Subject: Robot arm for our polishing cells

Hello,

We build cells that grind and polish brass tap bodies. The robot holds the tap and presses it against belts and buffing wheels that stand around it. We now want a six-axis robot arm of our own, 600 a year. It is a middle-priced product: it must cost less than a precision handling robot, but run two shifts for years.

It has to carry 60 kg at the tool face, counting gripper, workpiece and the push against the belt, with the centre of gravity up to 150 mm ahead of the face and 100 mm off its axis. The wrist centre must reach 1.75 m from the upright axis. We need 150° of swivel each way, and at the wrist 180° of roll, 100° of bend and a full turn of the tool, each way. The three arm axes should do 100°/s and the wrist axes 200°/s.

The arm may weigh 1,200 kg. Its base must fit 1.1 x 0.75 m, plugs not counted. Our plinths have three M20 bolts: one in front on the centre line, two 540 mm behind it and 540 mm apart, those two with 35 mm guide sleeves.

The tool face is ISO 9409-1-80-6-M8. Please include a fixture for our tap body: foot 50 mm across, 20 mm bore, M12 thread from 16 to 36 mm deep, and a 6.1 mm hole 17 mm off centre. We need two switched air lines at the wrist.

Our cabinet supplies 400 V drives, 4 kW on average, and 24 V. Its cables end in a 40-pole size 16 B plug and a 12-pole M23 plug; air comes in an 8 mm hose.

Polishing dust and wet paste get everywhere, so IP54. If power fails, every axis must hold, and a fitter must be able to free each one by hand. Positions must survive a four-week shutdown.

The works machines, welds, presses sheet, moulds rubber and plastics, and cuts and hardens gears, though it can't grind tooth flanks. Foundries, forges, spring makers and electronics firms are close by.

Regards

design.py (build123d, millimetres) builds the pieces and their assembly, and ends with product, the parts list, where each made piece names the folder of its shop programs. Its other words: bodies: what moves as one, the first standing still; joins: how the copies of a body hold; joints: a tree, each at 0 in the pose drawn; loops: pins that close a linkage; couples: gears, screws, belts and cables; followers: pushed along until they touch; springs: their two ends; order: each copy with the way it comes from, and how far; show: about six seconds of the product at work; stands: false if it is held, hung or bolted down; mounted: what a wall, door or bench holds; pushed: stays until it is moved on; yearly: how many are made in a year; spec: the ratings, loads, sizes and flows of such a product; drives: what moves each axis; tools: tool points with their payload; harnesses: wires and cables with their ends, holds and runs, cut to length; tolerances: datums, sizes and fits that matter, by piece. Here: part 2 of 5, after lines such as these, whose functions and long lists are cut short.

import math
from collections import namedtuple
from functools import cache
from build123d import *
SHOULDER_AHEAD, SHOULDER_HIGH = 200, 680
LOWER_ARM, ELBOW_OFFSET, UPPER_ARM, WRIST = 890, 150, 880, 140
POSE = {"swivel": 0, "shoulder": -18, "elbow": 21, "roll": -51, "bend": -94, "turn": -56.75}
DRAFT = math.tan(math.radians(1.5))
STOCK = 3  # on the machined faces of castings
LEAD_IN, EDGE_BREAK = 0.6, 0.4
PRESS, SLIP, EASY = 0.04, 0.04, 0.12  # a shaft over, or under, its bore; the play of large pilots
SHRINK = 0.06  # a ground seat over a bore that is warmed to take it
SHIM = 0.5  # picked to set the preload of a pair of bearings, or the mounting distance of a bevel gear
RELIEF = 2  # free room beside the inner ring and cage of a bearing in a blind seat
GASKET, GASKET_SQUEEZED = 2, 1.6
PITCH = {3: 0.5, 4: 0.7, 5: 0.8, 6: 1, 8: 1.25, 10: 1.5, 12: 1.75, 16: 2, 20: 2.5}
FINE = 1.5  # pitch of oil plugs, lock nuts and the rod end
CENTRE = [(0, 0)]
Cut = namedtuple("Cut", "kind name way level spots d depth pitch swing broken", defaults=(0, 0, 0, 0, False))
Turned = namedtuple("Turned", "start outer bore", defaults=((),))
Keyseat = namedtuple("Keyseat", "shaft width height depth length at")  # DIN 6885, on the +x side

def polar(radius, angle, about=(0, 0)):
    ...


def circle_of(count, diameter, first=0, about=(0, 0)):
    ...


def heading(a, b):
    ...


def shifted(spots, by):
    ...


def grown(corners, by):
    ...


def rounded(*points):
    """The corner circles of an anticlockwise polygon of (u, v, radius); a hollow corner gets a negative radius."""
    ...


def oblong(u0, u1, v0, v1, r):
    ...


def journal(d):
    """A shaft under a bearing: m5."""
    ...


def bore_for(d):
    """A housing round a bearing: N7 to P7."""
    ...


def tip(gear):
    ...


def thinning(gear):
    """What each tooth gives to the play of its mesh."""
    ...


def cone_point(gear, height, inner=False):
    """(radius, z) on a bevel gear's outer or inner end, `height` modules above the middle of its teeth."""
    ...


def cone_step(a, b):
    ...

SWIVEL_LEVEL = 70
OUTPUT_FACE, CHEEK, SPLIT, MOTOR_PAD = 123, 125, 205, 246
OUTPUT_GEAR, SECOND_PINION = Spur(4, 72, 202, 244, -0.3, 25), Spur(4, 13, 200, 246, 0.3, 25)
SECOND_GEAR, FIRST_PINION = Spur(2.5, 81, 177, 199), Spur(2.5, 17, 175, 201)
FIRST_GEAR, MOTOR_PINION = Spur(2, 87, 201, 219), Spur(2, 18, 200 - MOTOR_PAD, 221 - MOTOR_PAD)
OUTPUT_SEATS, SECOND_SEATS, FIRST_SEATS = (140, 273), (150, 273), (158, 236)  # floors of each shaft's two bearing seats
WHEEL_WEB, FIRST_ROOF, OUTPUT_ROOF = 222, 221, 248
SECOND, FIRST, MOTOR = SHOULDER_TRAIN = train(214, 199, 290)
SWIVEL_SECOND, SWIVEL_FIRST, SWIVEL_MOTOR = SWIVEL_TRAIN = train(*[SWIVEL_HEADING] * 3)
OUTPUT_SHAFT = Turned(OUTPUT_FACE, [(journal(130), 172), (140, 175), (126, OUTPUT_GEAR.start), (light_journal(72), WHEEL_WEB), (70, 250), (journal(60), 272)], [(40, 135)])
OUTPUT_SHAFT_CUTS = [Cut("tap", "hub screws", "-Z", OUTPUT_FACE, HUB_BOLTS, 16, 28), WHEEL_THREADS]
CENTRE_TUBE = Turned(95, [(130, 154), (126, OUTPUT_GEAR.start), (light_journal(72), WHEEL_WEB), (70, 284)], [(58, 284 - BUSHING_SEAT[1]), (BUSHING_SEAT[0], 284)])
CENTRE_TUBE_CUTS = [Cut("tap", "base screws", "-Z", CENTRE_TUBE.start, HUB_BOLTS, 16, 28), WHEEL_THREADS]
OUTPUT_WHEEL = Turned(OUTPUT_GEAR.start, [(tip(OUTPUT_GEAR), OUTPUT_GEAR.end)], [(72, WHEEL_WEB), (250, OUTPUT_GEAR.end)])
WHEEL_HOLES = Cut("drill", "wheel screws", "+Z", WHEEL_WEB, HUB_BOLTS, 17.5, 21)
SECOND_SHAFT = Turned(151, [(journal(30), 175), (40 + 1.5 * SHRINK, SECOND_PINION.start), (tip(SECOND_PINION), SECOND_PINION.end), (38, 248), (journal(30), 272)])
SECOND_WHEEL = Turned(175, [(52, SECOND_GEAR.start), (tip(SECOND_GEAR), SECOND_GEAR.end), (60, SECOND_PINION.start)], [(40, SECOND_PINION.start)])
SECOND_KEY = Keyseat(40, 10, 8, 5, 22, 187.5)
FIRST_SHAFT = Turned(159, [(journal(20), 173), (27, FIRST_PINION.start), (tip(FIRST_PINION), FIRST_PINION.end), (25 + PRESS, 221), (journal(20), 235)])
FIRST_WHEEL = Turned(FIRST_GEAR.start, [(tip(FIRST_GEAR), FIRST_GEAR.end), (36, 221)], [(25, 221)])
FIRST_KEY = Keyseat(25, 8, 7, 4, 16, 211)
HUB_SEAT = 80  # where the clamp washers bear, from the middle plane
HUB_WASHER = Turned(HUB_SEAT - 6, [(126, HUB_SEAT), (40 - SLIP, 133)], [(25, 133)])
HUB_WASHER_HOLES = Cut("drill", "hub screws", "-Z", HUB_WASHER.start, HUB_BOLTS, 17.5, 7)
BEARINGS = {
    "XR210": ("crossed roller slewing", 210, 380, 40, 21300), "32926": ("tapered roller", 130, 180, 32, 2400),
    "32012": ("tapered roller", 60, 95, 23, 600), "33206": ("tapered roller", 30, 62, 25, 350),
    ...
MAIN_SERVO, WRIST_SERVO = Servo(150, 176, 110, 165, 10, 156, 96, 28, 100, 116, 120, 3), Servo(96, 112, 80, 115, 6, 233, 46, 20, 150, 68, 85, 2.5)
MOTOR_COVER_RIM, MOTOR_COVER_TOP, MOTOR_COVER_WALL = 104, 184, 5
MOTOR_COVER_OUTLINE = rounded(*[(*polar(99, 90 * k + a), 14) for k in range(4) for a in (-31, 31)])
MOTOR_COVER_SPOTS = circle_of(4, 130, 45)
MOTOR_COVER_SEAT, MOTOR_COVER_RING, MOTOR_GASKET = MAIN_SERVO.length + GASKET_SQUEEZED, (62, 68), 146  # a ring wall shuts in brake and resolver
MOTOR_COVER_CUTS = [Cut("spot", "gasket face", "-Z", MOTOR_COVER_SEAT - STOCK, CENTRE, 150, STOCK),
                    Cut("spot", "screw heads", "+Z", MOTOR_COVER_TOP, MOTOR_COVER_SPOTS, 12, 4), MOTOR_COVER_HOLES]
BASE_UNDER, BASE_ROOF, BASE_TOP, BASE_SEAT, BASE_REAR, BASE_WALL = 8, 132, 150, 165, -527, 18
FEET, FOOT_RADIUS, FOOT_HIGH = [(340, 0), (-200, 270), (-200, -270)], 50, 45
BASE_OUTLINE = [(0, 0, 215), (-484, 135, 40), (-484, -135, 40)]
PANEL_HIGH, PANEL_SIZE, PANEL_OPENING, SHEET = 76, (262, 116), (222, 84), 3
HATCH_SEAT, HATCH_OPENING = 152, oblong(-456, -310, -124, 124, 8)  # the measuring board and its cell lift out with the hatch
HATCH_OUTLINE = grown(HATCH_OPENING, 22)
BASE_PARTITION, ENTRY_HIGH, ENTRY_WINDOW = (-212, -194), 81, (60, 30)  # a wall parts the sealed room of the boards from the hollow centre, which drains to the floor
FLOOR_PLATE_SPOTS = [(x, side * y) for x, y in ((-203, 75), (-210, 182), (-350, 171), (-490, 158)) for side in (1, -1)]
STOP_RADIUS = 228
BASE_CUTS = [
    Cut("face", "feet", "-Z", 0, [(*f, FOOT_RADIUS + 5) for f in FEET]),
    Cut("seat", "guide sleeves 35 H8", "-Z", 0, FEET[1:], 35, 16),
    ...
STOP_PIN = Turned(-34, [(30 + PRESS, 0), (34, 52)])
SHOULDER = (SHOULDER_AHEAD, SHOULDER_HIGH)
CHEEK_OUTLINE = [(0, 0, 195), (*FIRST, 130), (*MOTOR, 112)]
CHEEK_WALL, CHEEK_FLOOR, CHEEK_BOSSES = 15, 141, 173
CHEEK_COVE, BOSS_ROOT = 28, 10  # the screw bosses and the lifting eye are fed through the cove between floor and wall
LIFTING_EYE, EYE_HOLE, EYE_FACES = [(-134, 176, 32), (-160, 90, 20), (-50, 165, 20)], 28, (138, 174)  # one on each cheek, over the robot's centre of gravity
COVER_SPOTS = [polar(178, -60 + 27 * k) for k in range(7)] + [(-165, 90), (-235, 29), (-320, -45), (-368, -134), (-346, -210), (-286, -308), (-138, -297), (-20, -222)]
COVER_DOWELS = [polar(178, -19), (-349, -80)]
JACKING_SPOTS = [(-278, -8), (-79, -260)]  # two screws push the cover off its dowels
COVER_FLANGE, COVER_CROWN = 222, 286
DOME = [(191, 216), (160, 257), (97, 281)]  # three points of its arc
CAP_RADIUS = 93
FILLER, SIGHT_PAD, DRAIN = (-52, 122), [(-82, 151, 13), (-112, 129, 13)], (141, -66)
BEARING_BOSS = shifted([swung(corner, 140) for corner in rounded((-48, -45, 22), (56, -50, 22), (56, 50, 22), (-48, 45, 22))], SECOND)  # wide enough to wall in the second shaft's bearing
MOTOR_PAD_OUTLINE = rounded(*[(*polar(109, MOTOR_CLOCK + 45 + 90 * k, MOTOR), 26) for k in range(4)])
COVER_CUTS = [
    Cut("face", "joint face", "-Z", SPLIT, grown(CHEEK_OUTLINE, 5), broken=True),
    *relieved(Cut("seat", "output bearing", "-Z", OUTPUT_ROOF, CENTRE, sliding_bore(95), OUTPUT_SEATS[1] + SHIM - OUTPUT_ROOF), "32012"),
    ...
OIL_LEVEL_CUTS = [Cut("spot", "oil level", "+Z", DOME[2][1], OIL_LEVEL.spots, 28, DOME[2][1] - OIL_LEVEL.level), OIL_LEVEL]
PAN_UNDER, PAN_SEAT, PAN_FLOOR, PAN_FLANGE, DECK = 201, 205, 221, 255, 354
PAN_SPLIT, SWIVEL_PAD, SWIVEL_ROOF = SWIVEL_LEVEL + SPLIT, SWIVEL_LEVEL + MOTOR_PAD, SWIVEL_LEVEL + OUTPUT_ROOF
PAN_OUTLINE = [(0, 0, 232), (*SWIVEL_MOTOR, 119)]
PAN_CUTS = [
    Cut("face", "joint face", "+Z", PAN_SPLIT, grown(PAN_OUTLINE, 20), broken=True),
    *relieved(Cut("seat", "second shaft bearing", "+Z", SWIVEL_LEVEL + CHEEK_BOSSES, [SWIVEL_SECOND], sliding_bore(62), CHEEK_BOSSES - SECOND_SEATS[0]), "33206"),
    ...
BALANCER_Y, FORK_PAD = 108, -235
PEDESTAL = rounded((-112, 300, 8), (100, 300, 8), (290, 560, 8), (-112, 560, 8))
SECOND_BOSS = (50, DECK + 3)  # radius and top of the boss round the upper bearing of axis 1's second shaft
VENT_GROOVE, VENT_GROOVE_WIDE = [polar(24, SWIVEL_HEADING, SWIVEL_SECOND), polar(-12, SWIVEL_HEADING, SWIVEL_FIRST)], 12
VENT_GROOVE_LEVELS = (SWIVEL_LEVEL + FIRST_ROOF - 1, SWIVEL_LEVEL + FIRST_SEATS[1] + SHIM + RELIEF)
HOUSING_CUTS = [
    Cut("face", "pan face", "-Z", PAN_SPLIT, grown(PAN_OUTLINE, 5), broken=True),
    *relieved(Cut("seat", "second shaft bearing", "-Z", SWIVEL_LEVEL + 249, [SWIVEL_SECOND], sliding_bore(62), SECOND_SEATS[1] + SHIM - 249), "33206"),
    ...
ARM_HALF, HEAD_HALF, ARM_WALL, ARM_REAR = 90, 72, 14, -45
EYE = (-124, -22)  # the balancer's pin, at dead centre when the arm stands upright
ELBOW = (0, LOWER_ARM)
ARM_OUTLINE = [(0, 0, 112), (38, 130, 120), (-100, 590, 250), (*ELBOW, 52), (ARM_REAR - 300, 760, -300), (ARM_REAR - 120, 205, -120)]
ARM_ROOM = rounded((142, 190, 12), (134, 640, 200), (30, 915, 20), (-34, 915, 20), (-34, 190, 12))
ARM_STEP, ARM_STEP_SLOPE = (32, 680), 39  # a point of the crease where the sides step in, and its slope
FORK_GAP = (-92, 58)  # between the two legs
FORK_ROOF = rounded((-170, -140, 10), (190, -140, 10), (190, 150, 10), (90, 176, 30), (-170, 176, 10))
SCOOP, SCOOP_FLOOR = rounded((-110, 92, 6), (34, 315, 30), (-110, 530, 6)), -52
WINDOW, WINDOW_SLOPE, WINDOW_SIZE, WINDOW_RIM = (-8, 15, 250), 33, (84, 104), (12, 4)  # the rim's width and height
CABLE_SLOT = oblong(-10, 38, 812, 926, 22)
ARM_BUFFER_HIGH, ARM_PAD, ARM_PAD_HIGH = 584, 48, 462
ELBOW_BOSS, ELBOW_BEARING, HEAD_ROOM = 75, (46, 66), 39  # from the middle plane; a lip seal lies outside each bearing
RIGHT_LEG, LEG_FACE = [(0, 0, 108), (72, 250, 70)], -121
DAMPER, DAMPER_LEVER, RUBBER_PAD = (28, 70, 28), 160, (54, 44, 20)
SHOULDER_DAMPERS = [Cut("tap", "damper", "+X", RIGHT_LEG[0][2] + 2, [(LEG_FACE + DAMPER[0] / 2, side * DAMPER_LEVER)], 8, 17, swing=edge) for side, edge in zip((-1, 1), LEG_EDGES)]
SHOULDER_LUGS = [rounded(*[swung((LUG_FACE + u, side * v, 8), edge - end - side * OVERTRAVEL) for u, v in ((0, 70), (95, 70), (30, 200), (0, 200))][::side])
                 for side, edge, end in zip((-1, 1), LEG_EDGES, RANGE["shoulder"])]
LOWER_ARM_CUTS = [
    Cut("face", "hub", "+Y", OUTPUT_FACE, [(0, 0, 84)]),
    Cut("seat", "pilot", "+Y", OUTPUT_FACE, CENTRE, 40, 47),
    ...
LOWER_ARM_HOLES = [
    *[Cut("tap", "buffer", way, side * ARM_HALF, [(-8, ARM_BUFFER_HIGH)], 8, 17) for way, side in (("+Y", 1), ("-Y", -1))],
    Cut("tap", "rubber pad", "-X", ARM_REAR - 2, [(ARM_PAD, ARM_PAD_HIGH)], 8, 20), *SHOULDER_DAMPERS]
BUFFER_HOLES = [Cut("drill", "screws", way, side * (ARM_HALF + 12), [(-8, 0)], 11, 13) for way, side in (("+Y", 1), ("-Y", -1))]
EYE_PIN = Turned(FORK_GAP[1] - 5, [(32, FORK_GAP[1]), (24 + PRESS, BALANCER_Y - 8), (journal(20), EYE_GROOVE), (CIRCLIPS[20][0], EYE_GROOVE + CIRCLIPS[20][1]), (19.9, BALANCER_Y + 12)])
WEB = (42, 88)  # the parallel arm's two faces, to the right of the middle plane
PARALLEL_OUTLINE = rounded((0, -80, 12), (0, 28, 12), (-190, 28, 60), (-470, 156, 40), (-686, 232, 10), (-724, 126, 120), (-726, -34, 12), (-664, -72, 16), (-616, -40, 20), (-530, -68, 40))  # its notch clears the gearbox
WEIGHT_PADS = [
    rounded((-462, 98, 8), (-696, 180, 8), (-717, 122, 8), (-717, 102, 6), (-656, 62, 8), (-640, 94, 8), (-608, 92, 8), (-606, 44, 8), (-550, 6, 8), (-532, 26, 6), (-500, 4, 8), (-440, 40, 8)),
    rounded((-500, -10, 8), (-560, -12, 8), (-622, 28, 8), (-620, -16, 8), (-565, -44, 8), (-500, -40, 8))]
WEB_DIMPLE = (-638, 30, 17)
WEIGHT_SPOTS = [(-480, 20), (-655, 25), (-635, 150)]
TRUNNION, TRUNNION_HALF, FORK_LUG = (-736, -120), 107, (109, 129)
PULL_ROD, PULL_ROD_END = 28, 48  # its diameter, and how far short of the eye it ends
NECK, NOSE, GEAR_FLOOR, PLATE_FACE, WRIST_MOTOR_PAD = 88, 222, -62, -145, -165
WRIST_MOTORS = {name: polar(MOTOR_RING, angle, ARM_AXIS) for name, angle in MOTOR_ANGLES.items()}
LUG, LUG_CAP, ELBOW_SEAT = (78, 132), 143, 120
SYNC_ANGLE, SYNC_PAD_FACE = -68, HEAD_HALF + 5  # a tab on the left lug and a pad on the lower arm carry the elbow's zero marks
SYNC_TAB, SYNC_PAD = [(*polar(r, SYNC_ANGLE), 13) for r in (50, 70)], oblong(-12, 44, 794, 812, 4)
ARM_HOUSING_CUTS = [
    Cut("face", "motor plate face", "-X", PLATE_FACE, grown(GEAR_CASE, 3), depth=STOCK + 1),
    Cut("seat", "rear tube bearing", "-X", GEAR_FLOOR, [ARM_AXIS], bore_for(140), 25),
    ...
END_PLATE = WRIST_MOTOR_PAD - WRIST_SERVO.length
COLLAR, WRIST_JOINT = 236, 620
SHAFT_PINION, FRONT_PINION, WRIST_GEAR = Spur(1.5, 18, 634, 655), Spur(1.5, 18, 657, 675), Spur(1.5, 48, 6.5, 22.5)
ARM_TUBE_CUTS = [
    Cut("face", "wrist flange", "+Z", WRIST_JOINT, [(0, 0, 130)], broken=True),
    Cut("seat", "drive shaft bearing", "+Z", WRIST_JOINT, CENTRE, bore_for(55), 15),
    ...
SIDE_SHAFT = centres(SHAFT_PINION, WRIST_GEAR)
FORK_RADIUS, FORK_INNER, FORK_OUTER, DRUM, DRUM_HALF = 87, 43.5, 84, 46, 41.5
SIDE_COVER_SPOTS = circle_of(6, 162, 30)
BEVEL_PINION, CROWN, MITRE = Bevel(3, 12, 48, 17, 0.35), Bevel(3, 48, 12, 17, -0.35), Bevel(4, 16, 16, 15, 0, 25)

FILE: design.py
PINION_SPACER = Turned(95, [(32, 185 - SHIM)], [(26, 185 - SHIM)])
WRIST_WHEEL = Turned(0, [(36, WRIST_GEAR.start), (tip(WRIST_GEAR), WRIST_GEAR.end), (36, 48.5)], [(25, 48.5)])
CROWN_FACE, CROWN_BACK, CROWN_HUB = 69 - SIDE_SHAFT, 82 - SIDE_SHAFT, (66 - SIDE_SHAFT, 90 - SIDE_SHAFT)
CROWN_WHEEL = Turned(cone_point(CROWN, 1, True)[1], [
    cone_step(cone_point(CROWN, 1, True), cone_point(CROWN, 1)), (2 * cone_point(CROWN, 1)[0], CROWN_BACK), (38, CROWN_HUB[1])],
    [(108, CROWN_FACE), (journal(25) - PRESS, CROWN_HUB[1])])
TILT_BOLTS, TILT_PINS = ([polar(30, 68 + 32 * k) for k in places] for places in ((0, 2, 3, 4, 5, 7), (1, 6)))
TILT_PIN = (8, 50)  # two hardened dowels carry the bend's torque from the crown wheel through the hub into the tilt housing
CROWN_HOLES = Cut("drill", "screws", "+Z", CROWN_BACK, TILT_BOLTS, 9, 14)
CROWN_PIN_HOLES = Cut("ream", "drive pins", "+Z", CROWN_BACK, TILT_PINS, TILT_PIN[0], 14)
MITRE_HEEL = cone_point(MITRE, 0.6)  # the tips are turned down to here, to pass the bearing's seat
MITRE_TIP = tuple(size * MITRE_HEEL[0] / cone_point(MITRE, 1)[0] for size in cone_point(MITRE, 1))
MITRE_SHAFT = Turned(cone_point(MITRE, 1, True)[1], [
    cone_step(cone_point(MITRE, 1, True), MITRE_TIP), cone_step(MITRE_TIP, MITRE_HEEL), cone_step(MITRE_HEEL, cone_point(MITRE, -1.8)), (35, 53 - SHIM), (journal(25), 104)])
MITRE_KEY = Keyseat(25, 8, 7, 4, 16, 79.5)
MITRE_THREAD = Cut("tap", "end screw", "+Z", 104, CENTRE, 8, 18)
TILT_HUB = Turned(DRUM_HALF - 3, [(40 - SLIP, DRUM_HALF), (journal(75), 64), (82, 69), (25 - 2 * SLIP, 80)])
TILT_HUB_HOLES = Cut("drill", "screws", "+Z", 69, TILT_BOLTS, 9, 28)
TILT_HUB_CUTS = [TILT_HUB_HOLES, Cut("ream", "drive pins", "+Z", 69, TILT_PINS, TILT_PIN[0], 28)]
# Three cone-point screws in a groove all round the sleeve's spigot take the tilt bearing's thrust, however the sleeve is turned; a puller draws it by two threads
SLEEVE_SPIGOT, SLEEVE_GROOVE, SLEEVE_GROOVE_AT = 73 + SHRINK, 70, 36
CONE_SCREW = (6, 10, 1.5)  # thread, length, flat of its point
GROOVE_FLOOR, GROOVE_MOUTH = ([SLEEVE_GROOVE_AT + side * wide / 2 for side in (-1, 1)] for wide in (CONE_SCREW[2], CONE_SCREW[2] + SLEEVE_SPIGOT - SLEEVE_GROOVE))
TILT_SLEEVE = Turned(30, [(SLEEVE_SPIGOT, GROOVE_MOUTH[0]), (SLEEVE_SPIGOT, SLEEVE_GROOVE, GROOVE_FLOOR[0]), (SLEEVE_GROOVE, GROOVE_FLOOR[1]), (SLEEVE_GROOVE, SLEEVE_SPIGOT, GROOVE_MOUTH[1]),
                          (SLEEVE_SPIGOT, DRUM_HALF), (journal(75), 64), (82, 67)], [(70.5, 60, 35.5), (60, 39), (40, 53), (bore_for(47), 67)])
SLEEVE_SCREWS = [Cut("tap", "sleeve screws", "+X", DRUM, [(SLEEVE_GROOVE_AT, 0)], CONE_SCREW[0], 12, swing=38 + 120 * k) for k in range(3)]
PULLER_THREADS = Cut("tap", "puller threads", "+Z", TILT_SLEEVE.outer[-1][1], circle_of(2, 61), 6, 12)
TILT_NECK, TILT_HEAD, TILT_FACE = 40.5, 61, 115
TILT_OUTER = [(TILT_NECK, 0), (TILT_NECK, 88), (TILT_HEAD, 99), (TILT_HEAD, TILT_FACE + STOCK)]  # radius, x
RING_SPOTS = circle_of(8, 110, 22.5)
FLANGE_NIP = 0.04  # a picked shim stands the flange bearing's split outer ring proud of the housing, so that the bearing ring clamps it
FLANGE_SEAT = BEARINGS["RB5013"][3] + SHIM - FLANGE_NIP
TILT_HOUSING_CUTS = [
    Cut("face", "hub side", "-Y", -DRUM_HALF, [(0, 0, DRUM + 3)]),
    Cut("seat", "hub pilot", "-Y", -DRUM_HALF, CENTRE, 40, 4),
    Cut("tap", "crown wheel screws", "-Y", -DRUM_HALF, TILT_BOLTS, 8, 17),
    Cut("ream", "drive pins", "-Y", -DRUM_HALF, TILT_PINS, TILT_PIN[0], 11),
    Cut("face", "sleeve side", "+Y", DRUM_HALF, [(0, 0, DRUM + 3)]),
    Cut("seat", "sleeve", "+Y", DRUM_HALF, CENTRE, 73, 12),
    Cut("face", "head", "+X", TILT_FACE, [(0, 0, TILT_HEAD + 3)], broken=True),
    Cut("seat", "flange bearing", "+X", TILT_FACE, CENTRE, bore_for(80), FLANGE_SEAT),
    Cut("spot", "room for the lock nut", "+X", TILT_FACE - 13, CENTRE, 73, 12),
    Cut("seat", "inner bearing", "+X", TILT_FACE - 25, CENTRE, 68 - PRESS, 40),
    Cut("tap", "bearing ring", "+X", TILT_FACE, RING_SPOTS, 5, 11)]
BEARING_RING = Turned(TILT_FACE, [(2 * TILT_HEAD, 126)], [(74, 117), (80, 126)])
RING_HOLES = Cut("drill", "screws", "+Z", 120.5, RING_SPOTS, 5.5, 6)
BEARING_RING_CUTS = [Cut("spot", "screw heads", "+Z", 126, RING_SPOTS, 9.5, 5.5), RING_HOLES]
# Tool flange to ISO 9409-1-80-6-M8: six M8 on an 80 circle, 50 H7 recess, 100 h8 rim, 8 H7 pin hole
TOOL_FLANGE = Turned(53, [(journal(45), 75), (47.5, 90), (50, TILT_FACE), (65, 127), (100, WRIST)], [(27, 66), (journal(25) - PRESS, 106), (37, 133), (50, WRIST)])
FLANGE_THREAD = (50, FINE, 90, 103)
TOOL_BOLTS, TOOL_PIN = circle_of(6, 80, 30), [(40, 0)]
TOOL_FLANGE_CUTS = [Cut("tap", "tool screws", "+Z", WRIST, TOOL_BOLTS, 8, 16), Cut("ream", "tool pin", "+Z", WRIST, TOOL_PIN, 8, 8)]
DOMED_COVER = Turned(FORK_OUTER - 3, [(151 - EASY, FORK_OUTER), (2 * FORK_RADIUS, 91), (2 * FORK_RADIUS, 150, 104), (150, 92, 120)], [(147, 85), (bore_for(47), 105 + SHIM), (41, 105 + SHIM + RELIEF)])
FLAT_COVER = Turned(FORK_OUTER - 3, [(151 - EASY, FORK_OUTER), (2 * FORK_RADIUS, 91), (2 * FORK_RADIUS, 140, 98)], [(147, 85), (80, 92)])
SIDE_COVER_HOLES = Cut("drill", "screws", "+Z", FORK_OUTER + 5.5, SIDE_COVER_SPOTS, 5.5, 6)
SIDE_COVER_CUTS = [Cut("spot", "screw heads", "+Z", 106, SIDE_COVER_SPOTS, 9.5, 106 - SIDE_COVER_HOLES.level), SIDE_COVER_HOLES]

# ---------------------------------------------------------------- Fixture and tap: z counts from the wrist centre
DRUM_TOP, BAR, MANDREL_OFFSET, MANDREL_TOP = 204, (257, 312), 92, 415
FIXTURE_DRUM = Turned(WRIST - 5, [(50 - SLIP, WRIST), (152, DRUM_TOP), (56, 216), (44, BAR[0])])
DRUM_HOLES = Cut("drill", "tool screws", "+Z", WRIST + 43, TOOL_BOLTS, 9, 44)
BAR_SPOTS, BAR_PINS = [(0, -11), (0, 11)], [(-14, 0), (14, 0)]
FIXTURE_DRUM_CUTS = [Cut("spot", "screw heads", "+Z", DRUM_TOP, TOOL_BOLTS, 15, DRUM_TOP - DRUM_HOLES.level), DRUM_HOLES,
                     Cut("tap", "bar screws", "+Z", BAR[0], BAR_SPOTS, 8, 18), Cut("ream", "bar pins", "+Z", BAR[0], BAR_PINS, 6, 9),
                     Cut("ream", "tool pin", "-Z", WRIST, TOOL_PIN, 8, 10)]
BAR_WIDE, BAR_ENDS, BAR_SLOT = 50, (-22, MANDREL_OFFSET + 25), (70, 20)
FLUTE_WIDE, FLUTE_DEEP = 22, 6  # along each side of the bar
BAR_FLUTE = [(y, sum(BAR) / 2, FLUTE_WIDE / 2) for y in (0, 73)]
BAR_HOLES = Cut("drill", "drum screws", "+Z", BAR[0] + 40, BAR_SPOTS, 9, 41)
# A pilot centres the tap, a pin clocks it, and a draw screw through bar and mandrel pulls it down by its own fixing thread
MANDREL_AT, MANDREL_PIN, MANDREL_SPOTS, DRAW_SCREW = (0, MANDREL_OFFSET), [(0, 17)], [(-17, 0), (17, 0)], (12, 180)
MANDREL_HOLES = Cut("drill", "mandrel screws", "-Z", BAR[1] - 29, shifted(MANDREL_SPOTS, MANDREL_AT), 6.6, 30)
DRAW_HOLE = Cut("drill", "draw screw", "-Z", BAR[0] + 10, [MANDREL_AT], 13.5, 46)
FIXTURE_BAR_CUTS = [Cut("spot", "screw heads", "+Z", BAR[1], BAR_SPOTS, 15, BAR[1] - BAR_HOLES.level), BAR_HOLES,
                    Cut("seat", "mandrel", "+Z", BAR[1], [MANDREL_AT], 20, 9), Cut("ream", "mandrel pin", "+Z", BAR[1], shifted(MANDREL_PIN, MANDREL_AT), 6, 9),
                    Cut("ream", "bar pins", "-Z", BAR[0], BAR_PINS, 6, 9),
                    *[cut for hole, head in ((MANDREL_HOLES, 11), (DRAW_HOLE, 19)) for cut in (Cut("spot", "screw heads", "-Z", BAR[0], hole.spots, head, hole.level - BAR[0]), hole)]]
MANDREL = Turned(BAR[1] - 8, [(20 - SLIP, BAR[1]), (48, 335), (40, MANDREL_TOP - 14), (48, MANDREL_TOP), (20 - EASY, MANDREL_TOP + 14)])
MANDREL_CUTS = [Cut("drill", "draw screw", "+Z", MANDREL_TOP + 14, CENTRE, DRAW_HOLE.d, 64), Cut("ream", "tap pin", "+Z", MANDREL_TOP, MANDREL_PIN, 6, 10),
                Cut("drill", "draw screw", "-Z", MANDREL.start, CENTRE, DRAW_HOLE.d, 64), Cut("ream", "mandrel pin", "-Z", BAR[1], MANDREL_PIN, 6, 9),
                Cut("tap", "mandrel screws", "-Z", BAR[1], MANDREL_SPOTS, 6, 13)]
TAP_THREAD = (DRAW_SCREW[0], PITCH[DRAW_SCREW[0]], 16, 36)
TAP_HIGH, TAP_SPOUT = 114, 84
EYE_NOW = polar(math.hypot(*EYE), heading((0, 0), EYE) - POSE["shoulder"])
BALANCER_LONG = math.dist(TRUNNION, EYE_NOW)
PULL_ROD_TIP = round(BALANCER_LONG) - PULL_ROD_END

# ---------------------------------------------------------------- Sockets and boards in the base
BOARD = 1.6
POWER_SOCKET, SIGNAL_SOCKET, AIR_INLET = (46, 95), (-45, 95), (-88, 95)
POWER_INSERT = (78, 34, 22)
POWER_SOCKET_THREADS = Cut("tap", "power socket", "-Z", 0, shifted([(u, v) for u in (-51.5, 51.5) for v in (-16, 16)], POWER_SOCKET), 4, SHEET)
SIGNAL_SOCKET_THREADS = Cut("tap", "signal socket", "-Z", 0, circle_of(4, 36, 45, SIGNAL_SOCKET), 3, SHEET)
AIR_THREAD = Cut("tap", "air inlet", "-Z", 0, [AIR_INLET], 14, SHEET, 1)
BRAKE_BOARD, BRAKE_BOARD_HIGH, STANDOFF = (200, 36), 55, 10
BRAKE_BOARD_SPOTS, BUTTONS = [(u, -10) for u in (-94, -36, 36, 94)], [(u, 0) for u in (-78, -54, -14, 14, 54, 78)]
STANDOFF_THREADS = Cut("tap", "standoffs", "+Z", SHEET, shifted(BRAKE_BOARD_SPOTS, (0, BRAKE_BOARD_HIGH)), 3, SHEET)
CONNECTOR_PLATE_CUTS = [POWER_SOCKET_THREADS, SIGNAL_SOCKET_THREADS, AIR_THREAD, STANDOFF_THREADS]
MEASURING_BOARD, MEASURING_BOARD_AT = (136, 80), (-410, -50, HATCH_SEAT + GASKET_SQUEEZED - STANDOFF)
MEASURING_BOARD_SPOTS = [(u, v) for u in (-63, 63) for v in (-35, 35)]
CELL_AT, CELL_HOLES = (11, -21.5), [(2.75, 6), (49.25, -6)]  # the holder of an AA cell, and its two fixing holes
BOARD_THREADS = Cut("tap", "standoffs", "-Z", 0, shifted([s[::-1] for s in MEASURING_BOARD_SPOTS], MEASURING_BOARD_AT), 3, SHEET)
EARTH_THREAD = Cut("tap", "earth", "+Z", 114, [(-425, 100)], 6, 13)  # on a ledge under the hatch
EARTH_WASHER = 0.7

# ---------------------------------------------------------------- Clamps, clips and grommets of the harnesses
TRUNK, WRIST_TRUNK, BRANCH, VALVE_LINE, HOSE, CONDUIT = 16, 19, 10, 10, 8, 19
CLAMP_HALF, CLAMP_PITCH, CLAMP_SCREWS, CLIP_BAND, CLIP_TAB = 15, 28, 33, 2.5, 3
ENTRY_HALF = (104, 23, 26)  # wide, high, deep
ENTRY_SCREW = (43, 12)
ENTRY_THREADS = [Cut("tap", "cable entry", "-X", BASE_PARTITION[0], [(y, ENTRY_HIGH + side * ENTRY_SCREW[1]) for y in (-ENTRY_SCREW[0], ENTRY_SCREW[0])], 6, 11) for side in (-1, 1)]
# The clamp stands on a post, so that 310 mm of harness lie along axis 1 and share its twist of 530 degrees a metre each way
DECK_CLAMP = Cut("tap", "cable clamp", "+Z", 470, [(135, y) for y in (-CLAMP_SCREWS, CLAMP_SCREWS)], 6, 12)
CLAMP_HIGH = DECK_CLAMP.level + CLAMP_HALF
DECK_CLIPS = Cut("tap", "cable clips", "+Z", DECK + 4, [(190, 92), (190, -92), (60, -62), (-110, -52)], 6, 11)
CLIP_BOSS = ((96, 678), 20, 5)  # under the upper clip's screw: place, radius, height
ARM_CLIP_HOLES = [Cut("drill", "cable clip", "-Y", -ARM_HALF, [(108, 345)], 6.6, ARM_WALL + 1),
                  Cut("drill", "cable clip", "+Y", ARM_HALF + CLIP_BOSS[2], [CLIP_BOSS[0]], 6.6, ARM_WALL + CLIP_BOSS[2] + 1)]
ARM_HOUSING_HOLES = [Cut("tap", "cable clips", "-Z", 24, [(-125, 58)], 6, 12), Cut("tap", "hose clip", "+Z", 295, [(-100, -30)], 6, 11)]
VALVE_PAD, VALVE = 92, (97, 156)
VALVE_THREADS = Cut("tap", "valve", "+Y", VALVE_PAD, circle_of(2, 88, 0, VALVE), 6, 10)
CONDUIT_THREAD = Cut("tap", "conduit clip", "+Y", VALVE_PAD, [(200, 150)], 6, 11)
VALVE_PAD_OUTLINE = oblong(42, 210, 138, 170, 8)
NECK_PAD = oblong(-20, 36, 108, 196, 6)  # flat, between the valve and the gear case
COUPLING_THREADS = Cut("tap", "air coupling", "-X", -98, [(y, WRIST_JOINT - 9) for y in (-17, 17)], 5, 10)
TERMINALS = (-47, -35, 18, 40)  # a wrist motor's terminal block: from y, to y, half width, height
GROMMETS, BULKHEAD = {WRIST_TRUNK: (70, 56), VALVE_LINE: (-32, 251)}, (101, 82)
BULKHEAD_THREAD = Cut("tap", "bulkhead union", "+Z", SHEET, [BULKHEAD], 14, SHEET, 1)
END_PLATE_SCREWS = Cut("drill", "motor screws", "-Z", END_PLATE - SHEET, [spot for at in WRIST_MOTORS.values() for spot in circle_of(2, 84, -25, at)])


def clamp_pad(cut, grow=0):
    return [(*spot, 15 + grow) for spot in cut.spots]


def spot_faced(cut, d):
    return [cut._replace(kind="spot", level=cut.level + (STOCK if cut.way[0] == "+" else -STOCK), d=d, depth=STOCK), cut]


BASE_CUTS += spot_faced(EARTH_THREAD, 22)
HOUSING_CUTS += [DECK_CLAMP, DECK_CLIPS]
ARM_HOUSING_CUTS += [Cut("face", "valve pad", "+Y", VALVE_PAD, grown(VALVE_PAD_OUTLINE, 2), broken=True), VALVE_THREADS, CONDUIT_THREAD]
ARM_TUBE_CUTS += [Cut("face", "air coupling", "-X", COUPLING_THREADS.level, oblong(-42, 42, WRIST_JOINT - 28, WRIST_JOINT + 4, 2)), COUPLING_THREADS]


def zero_mark(way, level, *spot, broken=False):
    return Cut("drill", "zero mark", way, level, [spot], 4, 2, broken=broken)


# Two drilled marks at each axis stand in line at its zero, where the revolution counter is set; but for the elbow's
MARKS = {
    "Base": [zero_mark("+Z", BASE_TOP, -STOP_RADIUS - 28, 0)], "Gearbox pan": [zero_mark("-X", -STOP_RADIUS - 19.5, 0, BASE_SEAT + 16)],
    "Gearbox housing": [zero_mark("+Z", SHOULDER_HIGH + 196.5, SHOULDER_AHEAD, CHEEK + 18)],
    "Lower arm": [zero_mark("+Y", ARM_HALF, 0, 206), zero_mark("+Y", SYNC_PAD_FACE, *polar(94, SYNC_ANGLE, ELBOW))],
    "Arm housing": [zero_mark("+Y", LUG[1] - 8, *polar(75, SYNC_ANGLE), broken=True), zero_mark("-Y", -NECK, NOSE - 16, ELBOW_OFFSET, broken=True)],
    "Arm tube": [zero_mark("-X", -80, 0, COLLAR + 8)],
    "Wrist fork": [zero_mark("+X", FORK_RADIUS, -FORK_INNER - 8, 0)], "Tilt housing": [zero_mark("-Y", -TILT_HEAD, TILT_FACE - 9, 0)],
    "Bearing ring": [zero_mark("+Y", TILT_HEAD, 0, 121)], "Tool flange": [zero_mark("-X", -50, 0, WRIST - 7)]}


# ================================================================ Sketches and features that the pieces share
WAYS = {sign + name: axis.direction * (1 if sign == "+" else -1) for sign in "+-" for name, axis in zip("XYZ", (Axis.X, Axis.Y, Axis.Z))}


def plane(axis, level):
    """The sketch plane across an axis: its u and v are the other two coordinates, in order."""
    return {"X": Plane.YZ.offset(level), "Y": Plane.XZ.offset(-level), "Z": Plane.XY.offset(level)}[axis]


def mouths(cut):
    """A place at the mouth of each of a feature's holes, with z pointing out."""
    return [Rot(0, -cut.swing, 0) * Plane(plane(cut.way[1], cut.level).from_local_coords(spot[:2]), z_dir=WAYS[cut.way]).location for spot in cut.spots]


def outline(corners):
    """The face inside a belt drawn anticlockwise round circles (u, v, radius)."""
    if len(corners) == 1:
        return Face(Wire.make_circle(corners[0][2], Plane((*corners[0][:2], 0))))
    pairs = list(zip(corners, corners[1:] + corners))
    normals = [heading(a, b) - math.degrees(math.acos((a[2] - b[2]) / math.dist(a[:2], b[:2]))) for a, b in pairs]
    edges = []
    for (a, b), before, after in zip(pairs, normals[-1:] + normals, normals):
        turn = (after - before) % 360 - 360 * (a[2] < 0)
        edges.append(Edge.make_three_point_arc(*(polar(a[2], before + turn * k / 2, a) for k in range(3))))
        edges.append(Edge.make_line(polar(a[2], after, a), polar(b[2], after, b)))
    return Face(Wire(edges))


def prism(corners, axis, start, end):
    return Solid.extrude(plane(axis, start) * outline(corners), WAYS["+" + axis] * (end - start))


def drafted(corners, axis, start, end, edge=0, other=None, slope=DRAFT):
    """A body that narrows from its outline at `start` to `end`, and to `other` on the far side, with rounded edges there."""
    levels = [level for level in (other, start, end) if level is not None]
    body = Solid.make_loft([(plane(axis, level) * outline(grown(corners, -slope * abs(level - start)))).outer_wire() for level in levels], ruled=True)
    return body.fillet(edge, rims(body, axis, other, end)) if edge else body


def rims(body, axis, *levels):
    way = WAYS["+" + axis]
    return [e for e in body.edges() for level in levels if level is not None and all(abs((e @ t).dot(way) - level) < 1e-4 for t in (0, 0.4))]


def boss(spot, radius, axis, start, end, edge=0):
    return drafted([(*spot, radius)], axis, start, end, edge)


def spun(points, axis="Z", about=(0, 0)):
    """The solid of revolution under a line of (radius, level)."""
    at = lambda r, level: plane(axis, level).from_local_coords((about[0], about[1] + r))
    section = Face(Wire.make_polygon([at(0, points[0][1]), *(at(*p) for p in points), at(0, points[-1][1])]))
    return Solid.revolve(section, 360, Axis(at(0, 0), WAYS["+" + axis]))


def contour(start, steps):
    points, z = [], start
    for *diameters, end in steps:
        points += [(diameters[0] / 2, z), (diameters[-1] / 2, end)]
        z = end
    return points


def half_section(piece, lead_in=LEAD_IN):
    """A turned piece's outline as (radius, z), with a lead-in on every square outer corner."""
    outer, bore = contour(piece.start, piece.outer), contour(piece.start, piece.bore)
    if not bore or bore[-1][1] < outer[-1][1]:
        bore += [(0, bore[-1][1] if bore else piece.start), (0, outer[-1][1])]
    ring = [Vector(p) for p in outer + bore[::-1]]
    ring = [p for p, q in zip(ring, ring[1:] + ring) if (p - q).length > 1e-6]
    points = []
    for a, p, b in zip(ring[-1:] + ring, ring, ring[1:] + ring):
        arrive, leave, shortest = (p - a).normalized(), (b - p).normalized(), min((p - a).length, (b - p).length)
        size = min(lead_in, 0.3 * shortest)
        points += [p - arrive * size, p + leave * size] if p.X and size > 0.25 and arrive.cross(leave).Z > 0.999 else [p]
    return [(p.X, p.Y) for p in points]


def turned(piece, lead_in=LEAD_IN):
    return Face(Wire.make_polygon([(r, 0, z) for r, z in half_section(piece, lead_in)])).rotate(Axis.Z, 97)


def pilot_hole(cut):
    """Diameter and depth of the drilled hole under a thread or a reamed hole."""
    pitch = cut.pitch or PITCH.get(cut.d)
    return (round(cut.d - pitch, 1), cut.depth + 2.5 * pitch) if cut.kind == "tap" else (cut.d - 0.15 - 0.1 * (cut.d > 13), cut.depth + 0.6) if cut.kind == "ream" else (cut.d, cut.depth)


def machine(*cuts):
    """Takes faces, seats and holes off the piece in hand."""
    tools = []
    for cut in cuts:
        r, deep = cut.d / 2, -cut.depth
        if cut.kind == "face":
            tools.append(prism(cut.spots, cut.way[1], cut.level, cut.level + (cut.depth or 2 * STOCK) * (1 if cut.way[0] == "+" else -1)))
            continue
        if cut.kind == "rim":
            points = [(r - 2 * LEAD_IN, LEAD_IN), (r, -LEAD_IN), (r, deep), (r + 40, deep), (r + 40, LEAD_IN)]
        elif cut.kind == "seat":
            points = [(0, 0.5), (r + LEAD_IN, 0.5), (r + LEAD_IN, 0), (r, -LEAD_IN), (r, deep), (0, deep)]
        elif cut.kind in ("tap", "ream"):
            core, depth = pilot_hole(cut)
            points = [(0, 0.5), (r, 0.5), *([(r, deep), (core / 2, deep)] if cut.kind == "tap" else [(r, -depth)]), (core / 2, -depth), (0, -depth - (0.3 if core > 20 else 0.18) * core)]
        else:
            points = [(0, 0.5), (r, 0.5), (r, deep), (0, deep)]
        if cut.broken:
            points[1:2] = [(r + LEAD_IN + 0.5, 0.5), (r, -LEAD_IN)]
        tool = Solid.revolve(Face(Wire.make_polygon([(0.6 * u, 0.8 * u, z) for u, z in points])), 360, Axis.Z)
        tools += [tool.moved(place) for place in mouths(cut)]
    add(tools, clean=False, mode=Mode.SUBTRACT)


def break_edges(builder, cuts):
    """Chamfers the outer edges of the milled faces that a hand meets."""
    for cut in cuts:
        if cut.kind == "face" and cut.broken:
            level = plane(cut.way[1], cut.level)
            faces = [face for face in builder.faces().filter_by(level) if abs(level.to_local_coords(face.center()).Z) < 1e-4]
            chamfer([edge for face in faces for edge in face.outer_wire().edges()], EDGE_BREAK)


def pitch_gap(gear):
    """Half the angle of the gap between two teeth on the pitch circle, in radians."""
    tooth = gear.module * (math.pi / 2 + 2 * gear.shift * math.tan(math.radians(gear.pressure))) - thinning(gear)
    return (math.pi - tooth / gear.module) / gear.teeth


def half_gap(gear, radius):
    """Half the angle of the gap between two involute teeth, at a radius."""
    pressure = math.radians(gear.pressure)
    here = math.acos(min(1, gear.module * gear.teeth / 2 * math.cos(pressure) / radius))
    return math.degrees(pitch_gap(gear) - math.tan(pressure) + pressure + math.tan(here) - here)


def tooth_gaps(gear):
    """What the hob takes from a spur gear's blank; a tooth stands on +x. One arc follows a large wheel's involute; a small one's takes a spline."""
    root, top = tip(gear) / 2 - 2.25 * gear.module, tip(gear) / 2 + 0.05 * gear.module
    base = gear.module * gear.teeth / 2 * math.cos(math.radians(gear.pressure))
    foot = base if base > root + 0.1 else root
    at = lambda r, k, side: (*polar(r, (k + 0.5) * 360 / gear.teeth + side * half_gap(gear, r)), gear.start)

    def flank(k, side):
        points = [at(foot + (top - foot) * (n / 6) ** 2, k, side) for n in range(7)]
        return Edge.make_spline(points) if gear.teeth < 60 else Edge.make_three_point_arc(points[0], points[4], points[6])

    edges = []
    for k in range(gear.teeth):
        floor = [at(r, k, side) for r, side in ((foot, -1), (root, -1), (root, 1), (foot, 1))]
        edges += [flank(k, -1), *(Edge.make_line(a, b) for a, b in zip(floor, floor[1:]) if a != b), flank(k, 1), Edge.make_line(at(top, k, 1), at(top, k + 1, -1))]
    return Face(Wire.make_circle(top + 2, Plane.XY.offset(gear.start)), [Wire(edges)])


def cut_teeth(gear):
    extrude(tooth_gaps(gear), gear.end - gear.start, dir=(0, 0, 1), clean=False, mode=Mode.SUBTRACT)


def bevel_gap(gear, share=1):
    """The outline of the gap on +x, square to a bevel gear's pitch cone at a share of its length: flank, floor, flank and top. The flanks are spherical involutes."""
    cone = math.atan2(gear.teeth, gear.mate)
    base = math.asin(math.sin(cone) * math.cos(math.radians(gear.pressure)))
    ray, length = Vector(math.sin(cone), 0, math.cos(cone)), share * gear.module * gear.teeth / 2 / math.sin(cone)

    def involute(angle):
        return math.acos(math.cos(angle) / math.cos(base)) / math.sin(base) - math.acos(math.tan(base) / math.tan(angle)) if angle > base else 0

    def at(height, side):
        r, z = cone_point(gear, height)
        point = Vector(*polar(r, side * math.degrees(pitch_gap(gear) - involute(cone) + involute(math.atan2(r, z)))), z)
        return point * (length / point.dot(ray))

    left, right = ([at(1.1 - 2.3 * n / 14, side) for n in range(15)] for side in (-1, 1))
    return [Edge.make_spline(left), Edge.make_line(left[-1], right[-1]), Edge.make_spline(right[::-1]), Edge.make_three_point_arc(right[0], at(1.4, 0), left[0])]


def cut_bevel_teeth(gear):
    gap = Solid.make_loft([Wire(bevel_gap(gear, share)) for share in (0.5, 1.02)], ruled=True)
    add([gap.rotate(Axis.Z, (k + 0.5) * 360 / gear.teeth) for k in range(gear.teeth)], clean=False, mode=Mode.SUBTRACT)


def key_outline(key):
    return [(0, key.at + way * (key.length - key.width) / 2, key.width / 2) for way in (-1, 1)]


def cut_keyseat(key):
    add(prism(key_outline(key), "X", key.shaft / 2 - key.depth, key.shaft / 2 + 1), mode=Mode.SUBTRACT)


def keyway_top(key):
    return key.shaft / 2 - key.depth + key.height + 0.3


def cut_keyway(key):
    Box(keyway_top(key), key.width, 2000, align=(Align.MIN, Align.CENTER, Align.CENTER), mode=Mode.SUBTRACT)


# ================================================================ Base
@cache
def base_casting():
    with BuildPart() as base:
        add(drafted(BASE_OUTLINE, "Z", BASE_UNDER, BASE_TOP, 16))
        for foot in FEET:
            angle = heading((0, 0), foot)
            add(drafted([(*polar(90, angle), 118), (*foot, FOOT_RADIUS)], "Z", BASE_UNDER, FOOT_HIGH + STOCK, 8))
            add(boss(foot, FOOT_RADIUS - 4, "Z", BASE_UNDER, -STOCK))
            add(drafted([(*polar(150, angle), 60), (*polar(STOP_RADIUS, angle), 56)], "Z", FOOT_HIGH, BASE_TOP - 4, 8, slope=0.25))
        add(prism(oblong(-PANEL_SIZE[0] / 2 - 2, PANEL_SIZE[0] / 2 + 2, PANEL_HIGH - 60, PANEL_HIGH + 60, 8), "X", BASE_REAR - STOCK, BASE_REAR + 20))
        room = drafted(grown(BASE_OUTLINE, -BASE_WALL), "Z", BASE_UNDER - 1, BASE_ROOF, 10)
        wide, high = ENTRY_WINDOW
        partition = prism(oblong(-220, 220, 0, BASE_TOP, 5), "X", *BASE_PARTITION)
        window = prism(oblong(-wide / 2, wide / 2, ENTRY_HIGH - high / 2, ENTRY_HIGH + high / 2, 12), "X", BASE_PARTITION[0] - 1, BASE_PARTITION[1] + 1)
        add(room.cut(partition.cut(window), *(prism([(*spot, 12)], "Z", 0, 36) for spot in FLOOR_PLATE_SPOTS)), mode=Mode.SUBTRACT)
        add([drafted([(*polar(STOP_RADIUS + 14, heading((0, 0), foot)), 24)], "Z", 0, 90, 8, slope=0.1) for foot in FEET], mode=Mode.SUBTRACT)
        add(boss((0, 0), 30, "Z", BASE_SEAT + 20, BASE_ROOF - 5), mode=Mode.SUBTRACT)
        add(spun([(142, BASE_TOP - 1), (138, BASE_SEAT + STOCK), (109, BASE_SEAT + STOCK), (108, BASE_SEAT + 5 + STOCK)]).cut(boss((0, 0), 30, "Z", BASE_SEAT + 20, BASE_ROOF - 5)))
        add(drafted(grown(HATCH_OUTLINE, 2), "Z", BASE_TOP - 1, HATCH_SEAT + STOCK))
        add([panel_opening(), drafted(HATCH_OPENING, "Z", HATCH_SEAT + STOCK + 1, BASE_ROOF - 1)], mode=Mode.SUBTRACT)
        add(drafted([(*EARTH_THREAD.spots[0], 14), (EARTH_THREAD.spots[0][0], 160, 15)], "Z", EARTH_THREAD.level - 20, EARTH_THREAD.level + STOCK))
    return base.part


def panel_opening():
    wide, high = PANEL_OPENING
    return prism(oblong(-wide / 2, wide / 2, PANEL_HIGH - high / 2, PANEL_HIGH + high / 2, 8), "X", BASE_REAR - 10, BASE_REAR + 30)


def make_base():
    with BuildPart() as base:
        add(base_casting())
        machine(*BASE_CUTS, *ENTRY_THREADS, *MARKS["Base"])
        break_edges(base, BASE_CUTS)
    return base.part


def make_turned(piece, *cuts):
    with BuildPart() as part:
        revolve(turned(piece), Axis.Z)
        if cuts:
            machine(*cuts)
    return part.part


def make_stop_pin():
    return make_turned(STOP_PIN)


# ================================================================ Gearbox unit
def swivel_room(grow):
    return [(0, 0, 188 + grow), (*SWIVEL_MOTOR, 78 + grow)]

@cache
def pan_casting():
    top = PAN_SPLIT + STOCK
    with BuildPart() as pan:
        add(drafted(PAN_OUTLINE, "Z", top, PAN_FLANGE, 3))
        add(drafted(swivel_room(15), "Z", top, PAN_UNDER, 6))
        add(drafted(oblong(-STOP_RADIUS - 22, -199, -26, 26, 8), "Z", top, BASE_SEAT + 3, 3))  # meets the stop pin
        add(drafted(swivel_room(0), "Z", top + 1, PAN_FLOOR, 6), mode=Mode.SUBTRACT)
        add(boss((0, 0), 194, "Z", PAN_FLOOR - 2, PAN_FLOOR + 18).cut(boss((0, 0), 160, "Z", PAN_FLOOR + 20, PAN_FLOOR - 4)))
        add([boss(spot, r, "Z", PAN_FLOOR - 3, SWIVEL_LEVEL + CHEEK_BOSSES, 3) for spot, r in ((SWIVEL_SECOND, 43), (SWIVEL_FIRST, 33))])
        add(boss((0, 0), 152, "Z", PAN_UNDER - 1, PAN_SEAT + 3), mode=Mode.SUBTRACT)  # clears the bearing's inner ring
        add(boss((0, 0), 77, "Z", PAN_FLOOR + 5, PAN_UNDER), mode=Mode.SUBTRACT)
    return pan.part


def make_gearbox_pan():
    with BuildPart() as pan:
        add(pan_casting())
        machine(*PAN_CUTS, *MARKS["Gearbox pan"])
        break_edges(pan, PAN_CUTS)
    return pan.part


def lid_rooms(spots, lift=0):
    """The room over a gear train, in a domed cover or under the housing's deck."""
    second, first, motor = spots
    start = lift + SPLIT - STOCK - 1
    return [boss((0, 0), 153, "Z", start, lift + OUTPUT_ROOF, 3), boss(second, 37, "Z", start, lift + 249, 3), boss(second, 28, "Z", start, lift + SECOND_SEATS[1] - STOCK, 3),
            drafted([(*first, 95), (*motor, 60)], "Z", start, lift + FIRST_ROOF, 2), boss(motor, 52, "Z", start, lift + MOTOR_PAD + 10)]


@cache
def cheek_casting():
    """The right cheek of the housing, about the shoulder axis."""
    top = SPLIT + STOCK
    with BuildPart() as cheek:
        add(drafted(grown(CHEEK_OUTLINE, 2), "Z", CHEEK, top))
        fillet(rims(cheek.part, "Z", CHEEK), 14)
        add(drafted(LIFTING_EYE, "Z", *EYE_FACES, 4).cut(boss(LIFTING_EYE[0][:2], EYE_HOLE / 2, "Z", top, CHEEK)))
        room = drafted(grown(CHEEK_OUTLINE, -CHEEK_WALL), "Z", top + 1, CHEEK_FLOOR, CHEEK_COVE)
        add(room.cut(*(boss(spot, 15, "Z", CHEEK, top + 2) for spot in COVER_SPOTS + COVER_DOWELS + JACKING_SPOTS)), mode=Mode.SUBTRACT)
        add([boss(spot, r, "Z", CHEEK_FLOOR - 2, CHEEK_BOSSES, 3) for spot, r in (((0, 0), 105), (SECOND, 43), (FIRST, 33))])
        fillet([edge for edge in rims(cheek.part, "Z", CHEEK_FLOOR) if edge.is_closed], BOSS_ROOT)
        add(spun([(76, CHEEK - 1), (77, OUTPUT_SEATS[0] + STOCK), (86, OUTPUT_SEATS[0] + STOCK), (87, CHEEK_BOSSES + 1)]), mode=Mode.SUBTRACT)
        add(boss(SECOND, 28, "Z", CHEEK_BOSSES + 1, SECOND_SEATS[0] + STOCK, 3), mode=Mode.SUBTRACT)
    return cheek.part


@cache
def housing_casting():
    under = PAN_SPLIT - STOCK
    right = cheek_casting().moved(Pos(SHOULDER_AHEAD, 0, SHOULDER_HIGH) * Plane.XZ.location)
    hollow = prism(grown(shifted(CHEEK_OUTLINE, SHOULDER), -8), "Y", -SPLIT, SPLIT)
    with BuildPart() as housing:
        add(drafted(PAN_OUTLINE, "Z", under, SWIVEL_PAD - 2, 10))
        add(boss((0, 0), 196, "Z", SWIVEL_PAD - 10, DECK, 20))
        add(boss(SWIVEL_SECOND, SECOND_BOSS[0], "Z", SWIVEL_PAD - 10, SECOND_BOSS[1], 6))
        add(drafted([(*SWIVEL_MOTOR, 105)], "Z", SWIVEL_PAD - 2, SWIVEL_PAD + STOCK, slope=1.5))
        add([drafted(PEDESTAL, "Y", side * (CHEEK + 6), side * (CHEEK + 62), 8).cut(hollow) for side in (1, -1)])
        add(prism(oblong(BALANCER_Y - 60, BALANCER_Y + 60, 296, 452, 12), "X", FORK_PAD - STOCK, FORK_PAD + 38))
        add(prism(oblong(FORK_PAD + 10, -60, 290, 446, 10), "Y", CHEEK + 9, CHEEK + 37).cut(hollow))
        add(prism(rounded((FORK_PAD + 10, 290, 4), (-110, 290, 4), (-110, 340, 4), (FORK_PAD + 10, 456, 4)), "Y", 56, 76))
        add([right, right.mirror(Plane.XZ)])
        add([drafted(shifted(lug, SHOULDER), "Y", 2 - CHEEK_FLOOR, FORK_GAP[0] - 2, 3) for lug in SHOULDER_LUGS])
        add([drafted(clamp_pad(DECK_CLAMP), "Z", DECK - 2, DECK_CLAMP.level), *(boss(spot, 12, "Z", SWIVEL_PAD - 8, DECK_CLIPS.level) for spot in DECK_CLIPS.spots)])
        add([*lid_rooms(SWIVEL_TRAIN, SWIVEL_LEVEL), boss((0, 0), 39, "Z", SWIVEL_PAD, DECK + 1)], mode=Mode.SUBTRACT)
    return housing.part


def make_gearbox_housing():
    with BuildPart() as housing:
        add(housing_casting())
        machine(*HOUSING_CUTS, *MARKS["Gearbox housing"])
        break_edges(housing, HOUSING_CUTS)
        add(prism([(*end, VENT_GROOVE_WIDE / 2) for end in VENT_GROOVE], "Z", *VENT_GROOVE_LEVELS), mode=Mode.SUBTRACT)
    return housing.part


@cache
def cover_casting():
    under = SPLIT - STOCK
    with BuildPart() as cover:
        add(drafted(CHEEK_OUTLINE, "Z", under, COVER_FLANGE, 3))
        with BuildSketch(Plane.XZ):
            with BuildLine():
                ThreePointArc(*DOME)
                Polyline(DOME[2], (CAP_RADIUS + 1, DOME[2][1]), (CAP_RADIUS - 2, COVER_CROWN), (0, COVER_CROWN), (0, DOME[0][1]), DOME[0])
            make_face()
        revolve(axis=Axis.Z)
        add(drafted([(-30, -10, 140), (*FIRST, 125), (*MOTOR, 107)], "Z", COVER_FLANGE - 4, MOTOR_PAD + STOCK, 9))
        for spot in COVER_SPOTS + JACKING_SPOTS:
            outward = heading(min(CHEEK_OUTLINE, key=lambda corner: math.dist(corner[:2], spot) - corner[2]), spot)
            add(drafted([(*spot, 13), (*polar(25, outward, spot), 20)], "Z", 262, COVER_FLANGE), mode=Mode.SUBTRACT)
        add(drafted(BEARING_BOSS, "Z", COVER_FLANGE, COVER_CROWN - 2, 5))
        add([boss(FILLER, 21, "Z", 250, 283, 3), drafted(SIGHT_PAD, "Z", COVER_FLANGE - 2, 258, 4), boss(DRAIN, 20, "Z", 230, 268, 4)])
        add([*lid_rooms(SHOULDER_TRAIN), boss((0, 0), 44, "Z", 240, OUTPUT_SEATS[1] - STOCK, 3)], mode=Mode.SUBTRACT)
        add(drafted(grown(MOTOR_PAD_OUTLINE, 3), "Z", COVER_CROWN + 5, MOTOR_PAD + STOCK), mode=Mode.SUBTRACT)
    return cover.part


@cache
def machined_cover():
    with BuildPart() as cover:
        add(cover_casting())
        machine(*COVER_CUTS)
        break_edges(cover, COVER_CUTS)
    return cover.part


def make_right_shoulder_cover():
    with BuildPart() as cover:
        add(machined_cover())
        machine(*OIL_LEVEL_CUTS)
    return cover.part


def make_left_shoulder_cover():
    with BuildPart() as cover:
        mirror(machined_cover(), Plane.YZ)
    return cover.part


def make_output_shaft():
    return make_turned(OUTPUT_SHAFT, *OUTPUT_SHAFT_CUTS)


def make_centre_tube():
    return make_turned(CENTRE_TUBE, *CENTRE_TUBE_CUTS)


def make_bolted_wheel(blank, gear, holes):
    with BuildPart() as wheel:
        revolve(turned(blank), Axis.Z)
        machine(holes)
        cut_teeth(gear)
    return wheel.part


def make_keyed_wheel(blank, gear, key):
    with BuildPart() as wheel:
        revolve(turned(blank), Axis.Z)
        cut_keyway(key)
        cut_teeth(gear)
    return wheel.part


def make_pinion_shaft(blank, gear, key):
    with BuildPart() as shaft:
        revolve(turned(blank), Axis.Z)
        cut_keyseat(key)
        cut_teeth(gear)
    return shaft.part


def make_output_wheel():
    return make_bolted_wheel(OUTPUT_WHEEL, OUTPUT_GEAR, WHEEL_HOLES)


def make_second_pinion_shaft():
    return make_pinion_shaft(SECOND_SHAFT, SECOND_PINION, SECOND_KEY)


def make_second_wheel():
    return make_keyed_wheel(SECOND_WHEEL, SECOND_GEAR, SECOND_KEY)


def make_first_pinion_shaft():
    return make_pinion_shaft(FIRST_SHAFT, FIRST_PINION, FIRST_KEY)


def make_first_wheel():
    return make_keyed_wheel(FIRST_WHEEL, FIRST_GEAR, FIRST_KEY)


def make_hub_washer():
    return make_turned(HUB_WASHER, HUB_WASHER_HOLES)


@cache
def motor_cover_casting():
    with BuildPart() as cover:
        add(drafted(MOTOR_COVER_OUTLINE, "Z", MOTOR_COVER_RIM, MOTOR_COVER_TOP, 5))
        room = drafted(grown(MOTOR_COVER_OUTLINE, -MOTOR_COVER_WALL), "Z", MOTOR_COVER_RIM - 1, MOTOR_COVER_TOP - MOTOR_COVER_WALL, 3)
        posts = [boss(spot, 8.5, "Z", MOTOR_COVER_TOP, MOTOR_COVER_SEAT - STOCK) for spot in MOTOR_COVER_SPOTS]
        inner, outer = MOTOR_COVER_RING
        ring = boss((0, 0), outer + 1, "Z", MOTOR_COVER_TOP, MOTOR_COVER_SEAT - STOCK).cut(boss((0, 0), inner, "Z", MOTOR_COVER_SEAT - STOCK - 1, MOTOR_COVER_TOP + 1))
        add(room.cut(ring, *posts), mode=Mode.SUBTRACT)
    return cover.part


def make_motor_cover():
    with BuildPart() as cover:
        add(motor_cover_casting())
        machine(*MOTOR_COVER_CUTS)
    return cover.part


def make_motor_gasket():
    with BuildPart() as gasket:
        with BuildSketch():
            Circle(MOTOR_GASKET / 2)
            Circle(MAIN_SERVO.brake / 2, mode=Mode.SUBTRACT)
            with Locations(*MOTOR_COVER_SPOTS):
                Circle(3.3, mode=Mode.SUBTRACT)
        extrude(amount=GASKET)
    return gasket.part


# ================================================================ Lower arm, parallel arm, tie rod
def side_steps(wide, narrow, drop=0):
    """What the two sides of the lower arm lose above their slanting crease."""
    crease = Pos(ARM_STEP[0], 0, ARM_STEP[1] - drop) * Rot(0, -ARM_STEP_SLOPE, 0)
    ramps = [[(-300, side * y, z) for y, z in ((2 * wide - narrow, -30), (narrow, 30), (narrow, 400), (2 * wide - narrow, 400))] for side in (1, -1)]
    return [Solid.extrude(Face(Wire.make_polygon(ramp)), (600, 0, 0)).moved(crease) for ramp in ramps]


def pad_outline(size):
    return oblong(-size[0] / 2, size[0] / 2, -size[1] / 2, size[1] / 2, 6)


def damper_seat(cut):
    mouth = Plane(mouths(cut)[0])
    return Plane(mouth.origin, (0, 1, 0), mouth.z_dir).location


def arm_window():
    """The raised rim round the window, and its opening."""
    wide, high = WINDOW_SIZE
    opening, place = oblong(-high / 2, high / 2, -wide / 2, wide / 2, 16), Pos(WINDOW) * Rot(0, WINDOW_SLOPE, 0)
    return place * drafted(grown(opening, WINDOW_RIM[0]), "X", 3, -WINDOW_RIM[1], slope=0.5), place * prism(opening, "X", -WINDOW_RIM[1] - 1, 30)


@cache
def lower_arm_casting():
    rim, window = arm_window()
    with BuildPart() as arm:
        add(drafted(ARM_OUTLINE, "Y", 0, ARM_HALF, 10, other=-ARM_HALF))
        add(side_steps(ARM_HALF, HEAD_HALF), mode=Mode.SUBTRACT)
        add(drafted(RIGHT_LEG, "Y", -ARM_HALF + 12, LEG_FACE, 10))
        add([prism(oblong(0.5 - DAMPER[0] / 2, DAMPER[0] / 2 + 12, -DAMPER[1] / 2, DAMPER[1] / 2, 6), "Z", -12, 0).moved(damper_seat(cut)) for cut in SHOULDER_DAMPERS])
        add([boss(ELBOW, 47, "Y", side * (HEAD_HALF - 2), side * (ELBOW_BOSS + STOCK)) for side in (1, -1)])
        add(drafted(SYNC_PAD, "Y", HEAD_HALF - 2, SYNC_PAD_FACE, 2))
        add(drafted([(0, 0, 84), (*EYE, 30)], "Y", FORK_GAP[1] - 2, ARM_HALF - 2, 5))  # horn for the balancer
        add([boss((0, 0), 78, "Y", ARM_HALF - 5, OUTPUT_FACE + STOCK), boss(EYE, 19, "Y", ARM_HALF - 5, BALANCER_Y - 8 + STOCK)])
        add(prism(oblong(ARM_PAD - 26, ARM_PAD + 26, ARM_PAD_HIGH - 30, ARM_PAD_HIGH + 30, 8), "X", ARM_REAR - 2, ARM_REAR + 6))
        add(drafted(SCOOP, "Y", ARM_HALF + 1, SCOOP_FLOOR), mode=Mode.SUBTRACT)
        add([rim, boss(*CLIP_BOSS[:2], "Y", ARM_HALF - 6, ARM_HALF + CLIP_BOSS[2], 2)])
        add(prism(FORK_ROOF, "Y", *FORK_GAP), mode=Mode.SUBTRACT)
        room = prism(ARM_ROOM, "Y", ARM_WALL - ARM_HALF, ARM_HALF - ARM_WALL)
        room = room.fillet(8, rims(room, "Y", ARM_WALL - ARM_HALF, ARM_HALF - ARM_WALL))
        room = room.cut(*side_steps(ARM_HALF - ARM_WALL, HEAD_ROOM), prism(grown(SCOOP, ARM_WALL), "Y", SCOOP_FLOOR - ARM_WALL, ARM_HALF))
        add([room, window, prism(CABLE_SLOT, "X", -70, -10), prism(oblong(40, 128, -42, 50, 24), "Z", 150, 200)], mode=Mode.SUBTRACT)
        add([spun([(68, FORK_GAP[1] - 1), (67, HUB_SEAT - STOCK), (16, HUB_SEAT - STOCK), (16, 130)], "Y"), prism([(0, 0, 86)], "Y", -125, -80)], mode=Mode.SUBTRACT)
    return arm.part


def make_lower_arm():
    with BuildPart() as arm:
        add(lower_arm_casting())
        machine(*LOWER_ARM_CUTS, *LOWER_ARM_HOLES, *ARM_CLIP_HOLES, *MARKS["Lower arm"])
    return arm.part


def make_arm_buffer(holes=True):
    """A strap round the lower arm's back, which the counterweight meets."""
    with BuildPart() as buffer:
        add(drafted(oblong(ARM_REAR - 12, 12, -ARM_HALF - 12, ARM_HALF + 12, 6), "Z", 0, 19, 2, other=-19))
        add(prism(oblong(ARM_REAR, 40, -ARM_HALF, ARM_HALF, 6), "Z", -20, 20), mode=Mode.SUBTRACT)
        if holes:
            machine(*BUFFER_HOLES)
    return buffer.part


def make_balancer_pin():
    return make_turned(EYE_PIN)


@cache
def parallel_arm_casting():
    with BuildPart() as arm:
        add(drafted(PARALLEL_OUTLINE, "Z", WEB[1], WEB[0], 5))
        add(boss((0, 0), 88, "Z", WEB[1], WEB[0] - 2, 5))
        add([drafted(pad, "Z", WEB[0] + 1, WEB[0] - 6, slope=0.2) for pad in WEIGHT_PADS])
        add(drafted([WEB_DIMPLE], "Z", WEB[0] - 1, WEB[0] + 4, slope=0.5), mode=Mode.SUBTRACT)
        add(spun([(73, WEB[1] - 1), (72, 99), (69, 99), (68, OUTPUT_FACE + STOCK)]))
        add([boss(spot, 22, "Z", WEB[1] - 1, WEB[1] + 1 + STOCK) for spot in WEIGHT_SPOTS])
        add(spun([(69, WEB[0] - 3), (67, HUB_SEAT - STOCK), (17, HUB_SEAT - STOCK), (15, 130)]), mode=Mode.SUBTRACT)
    return arm.part
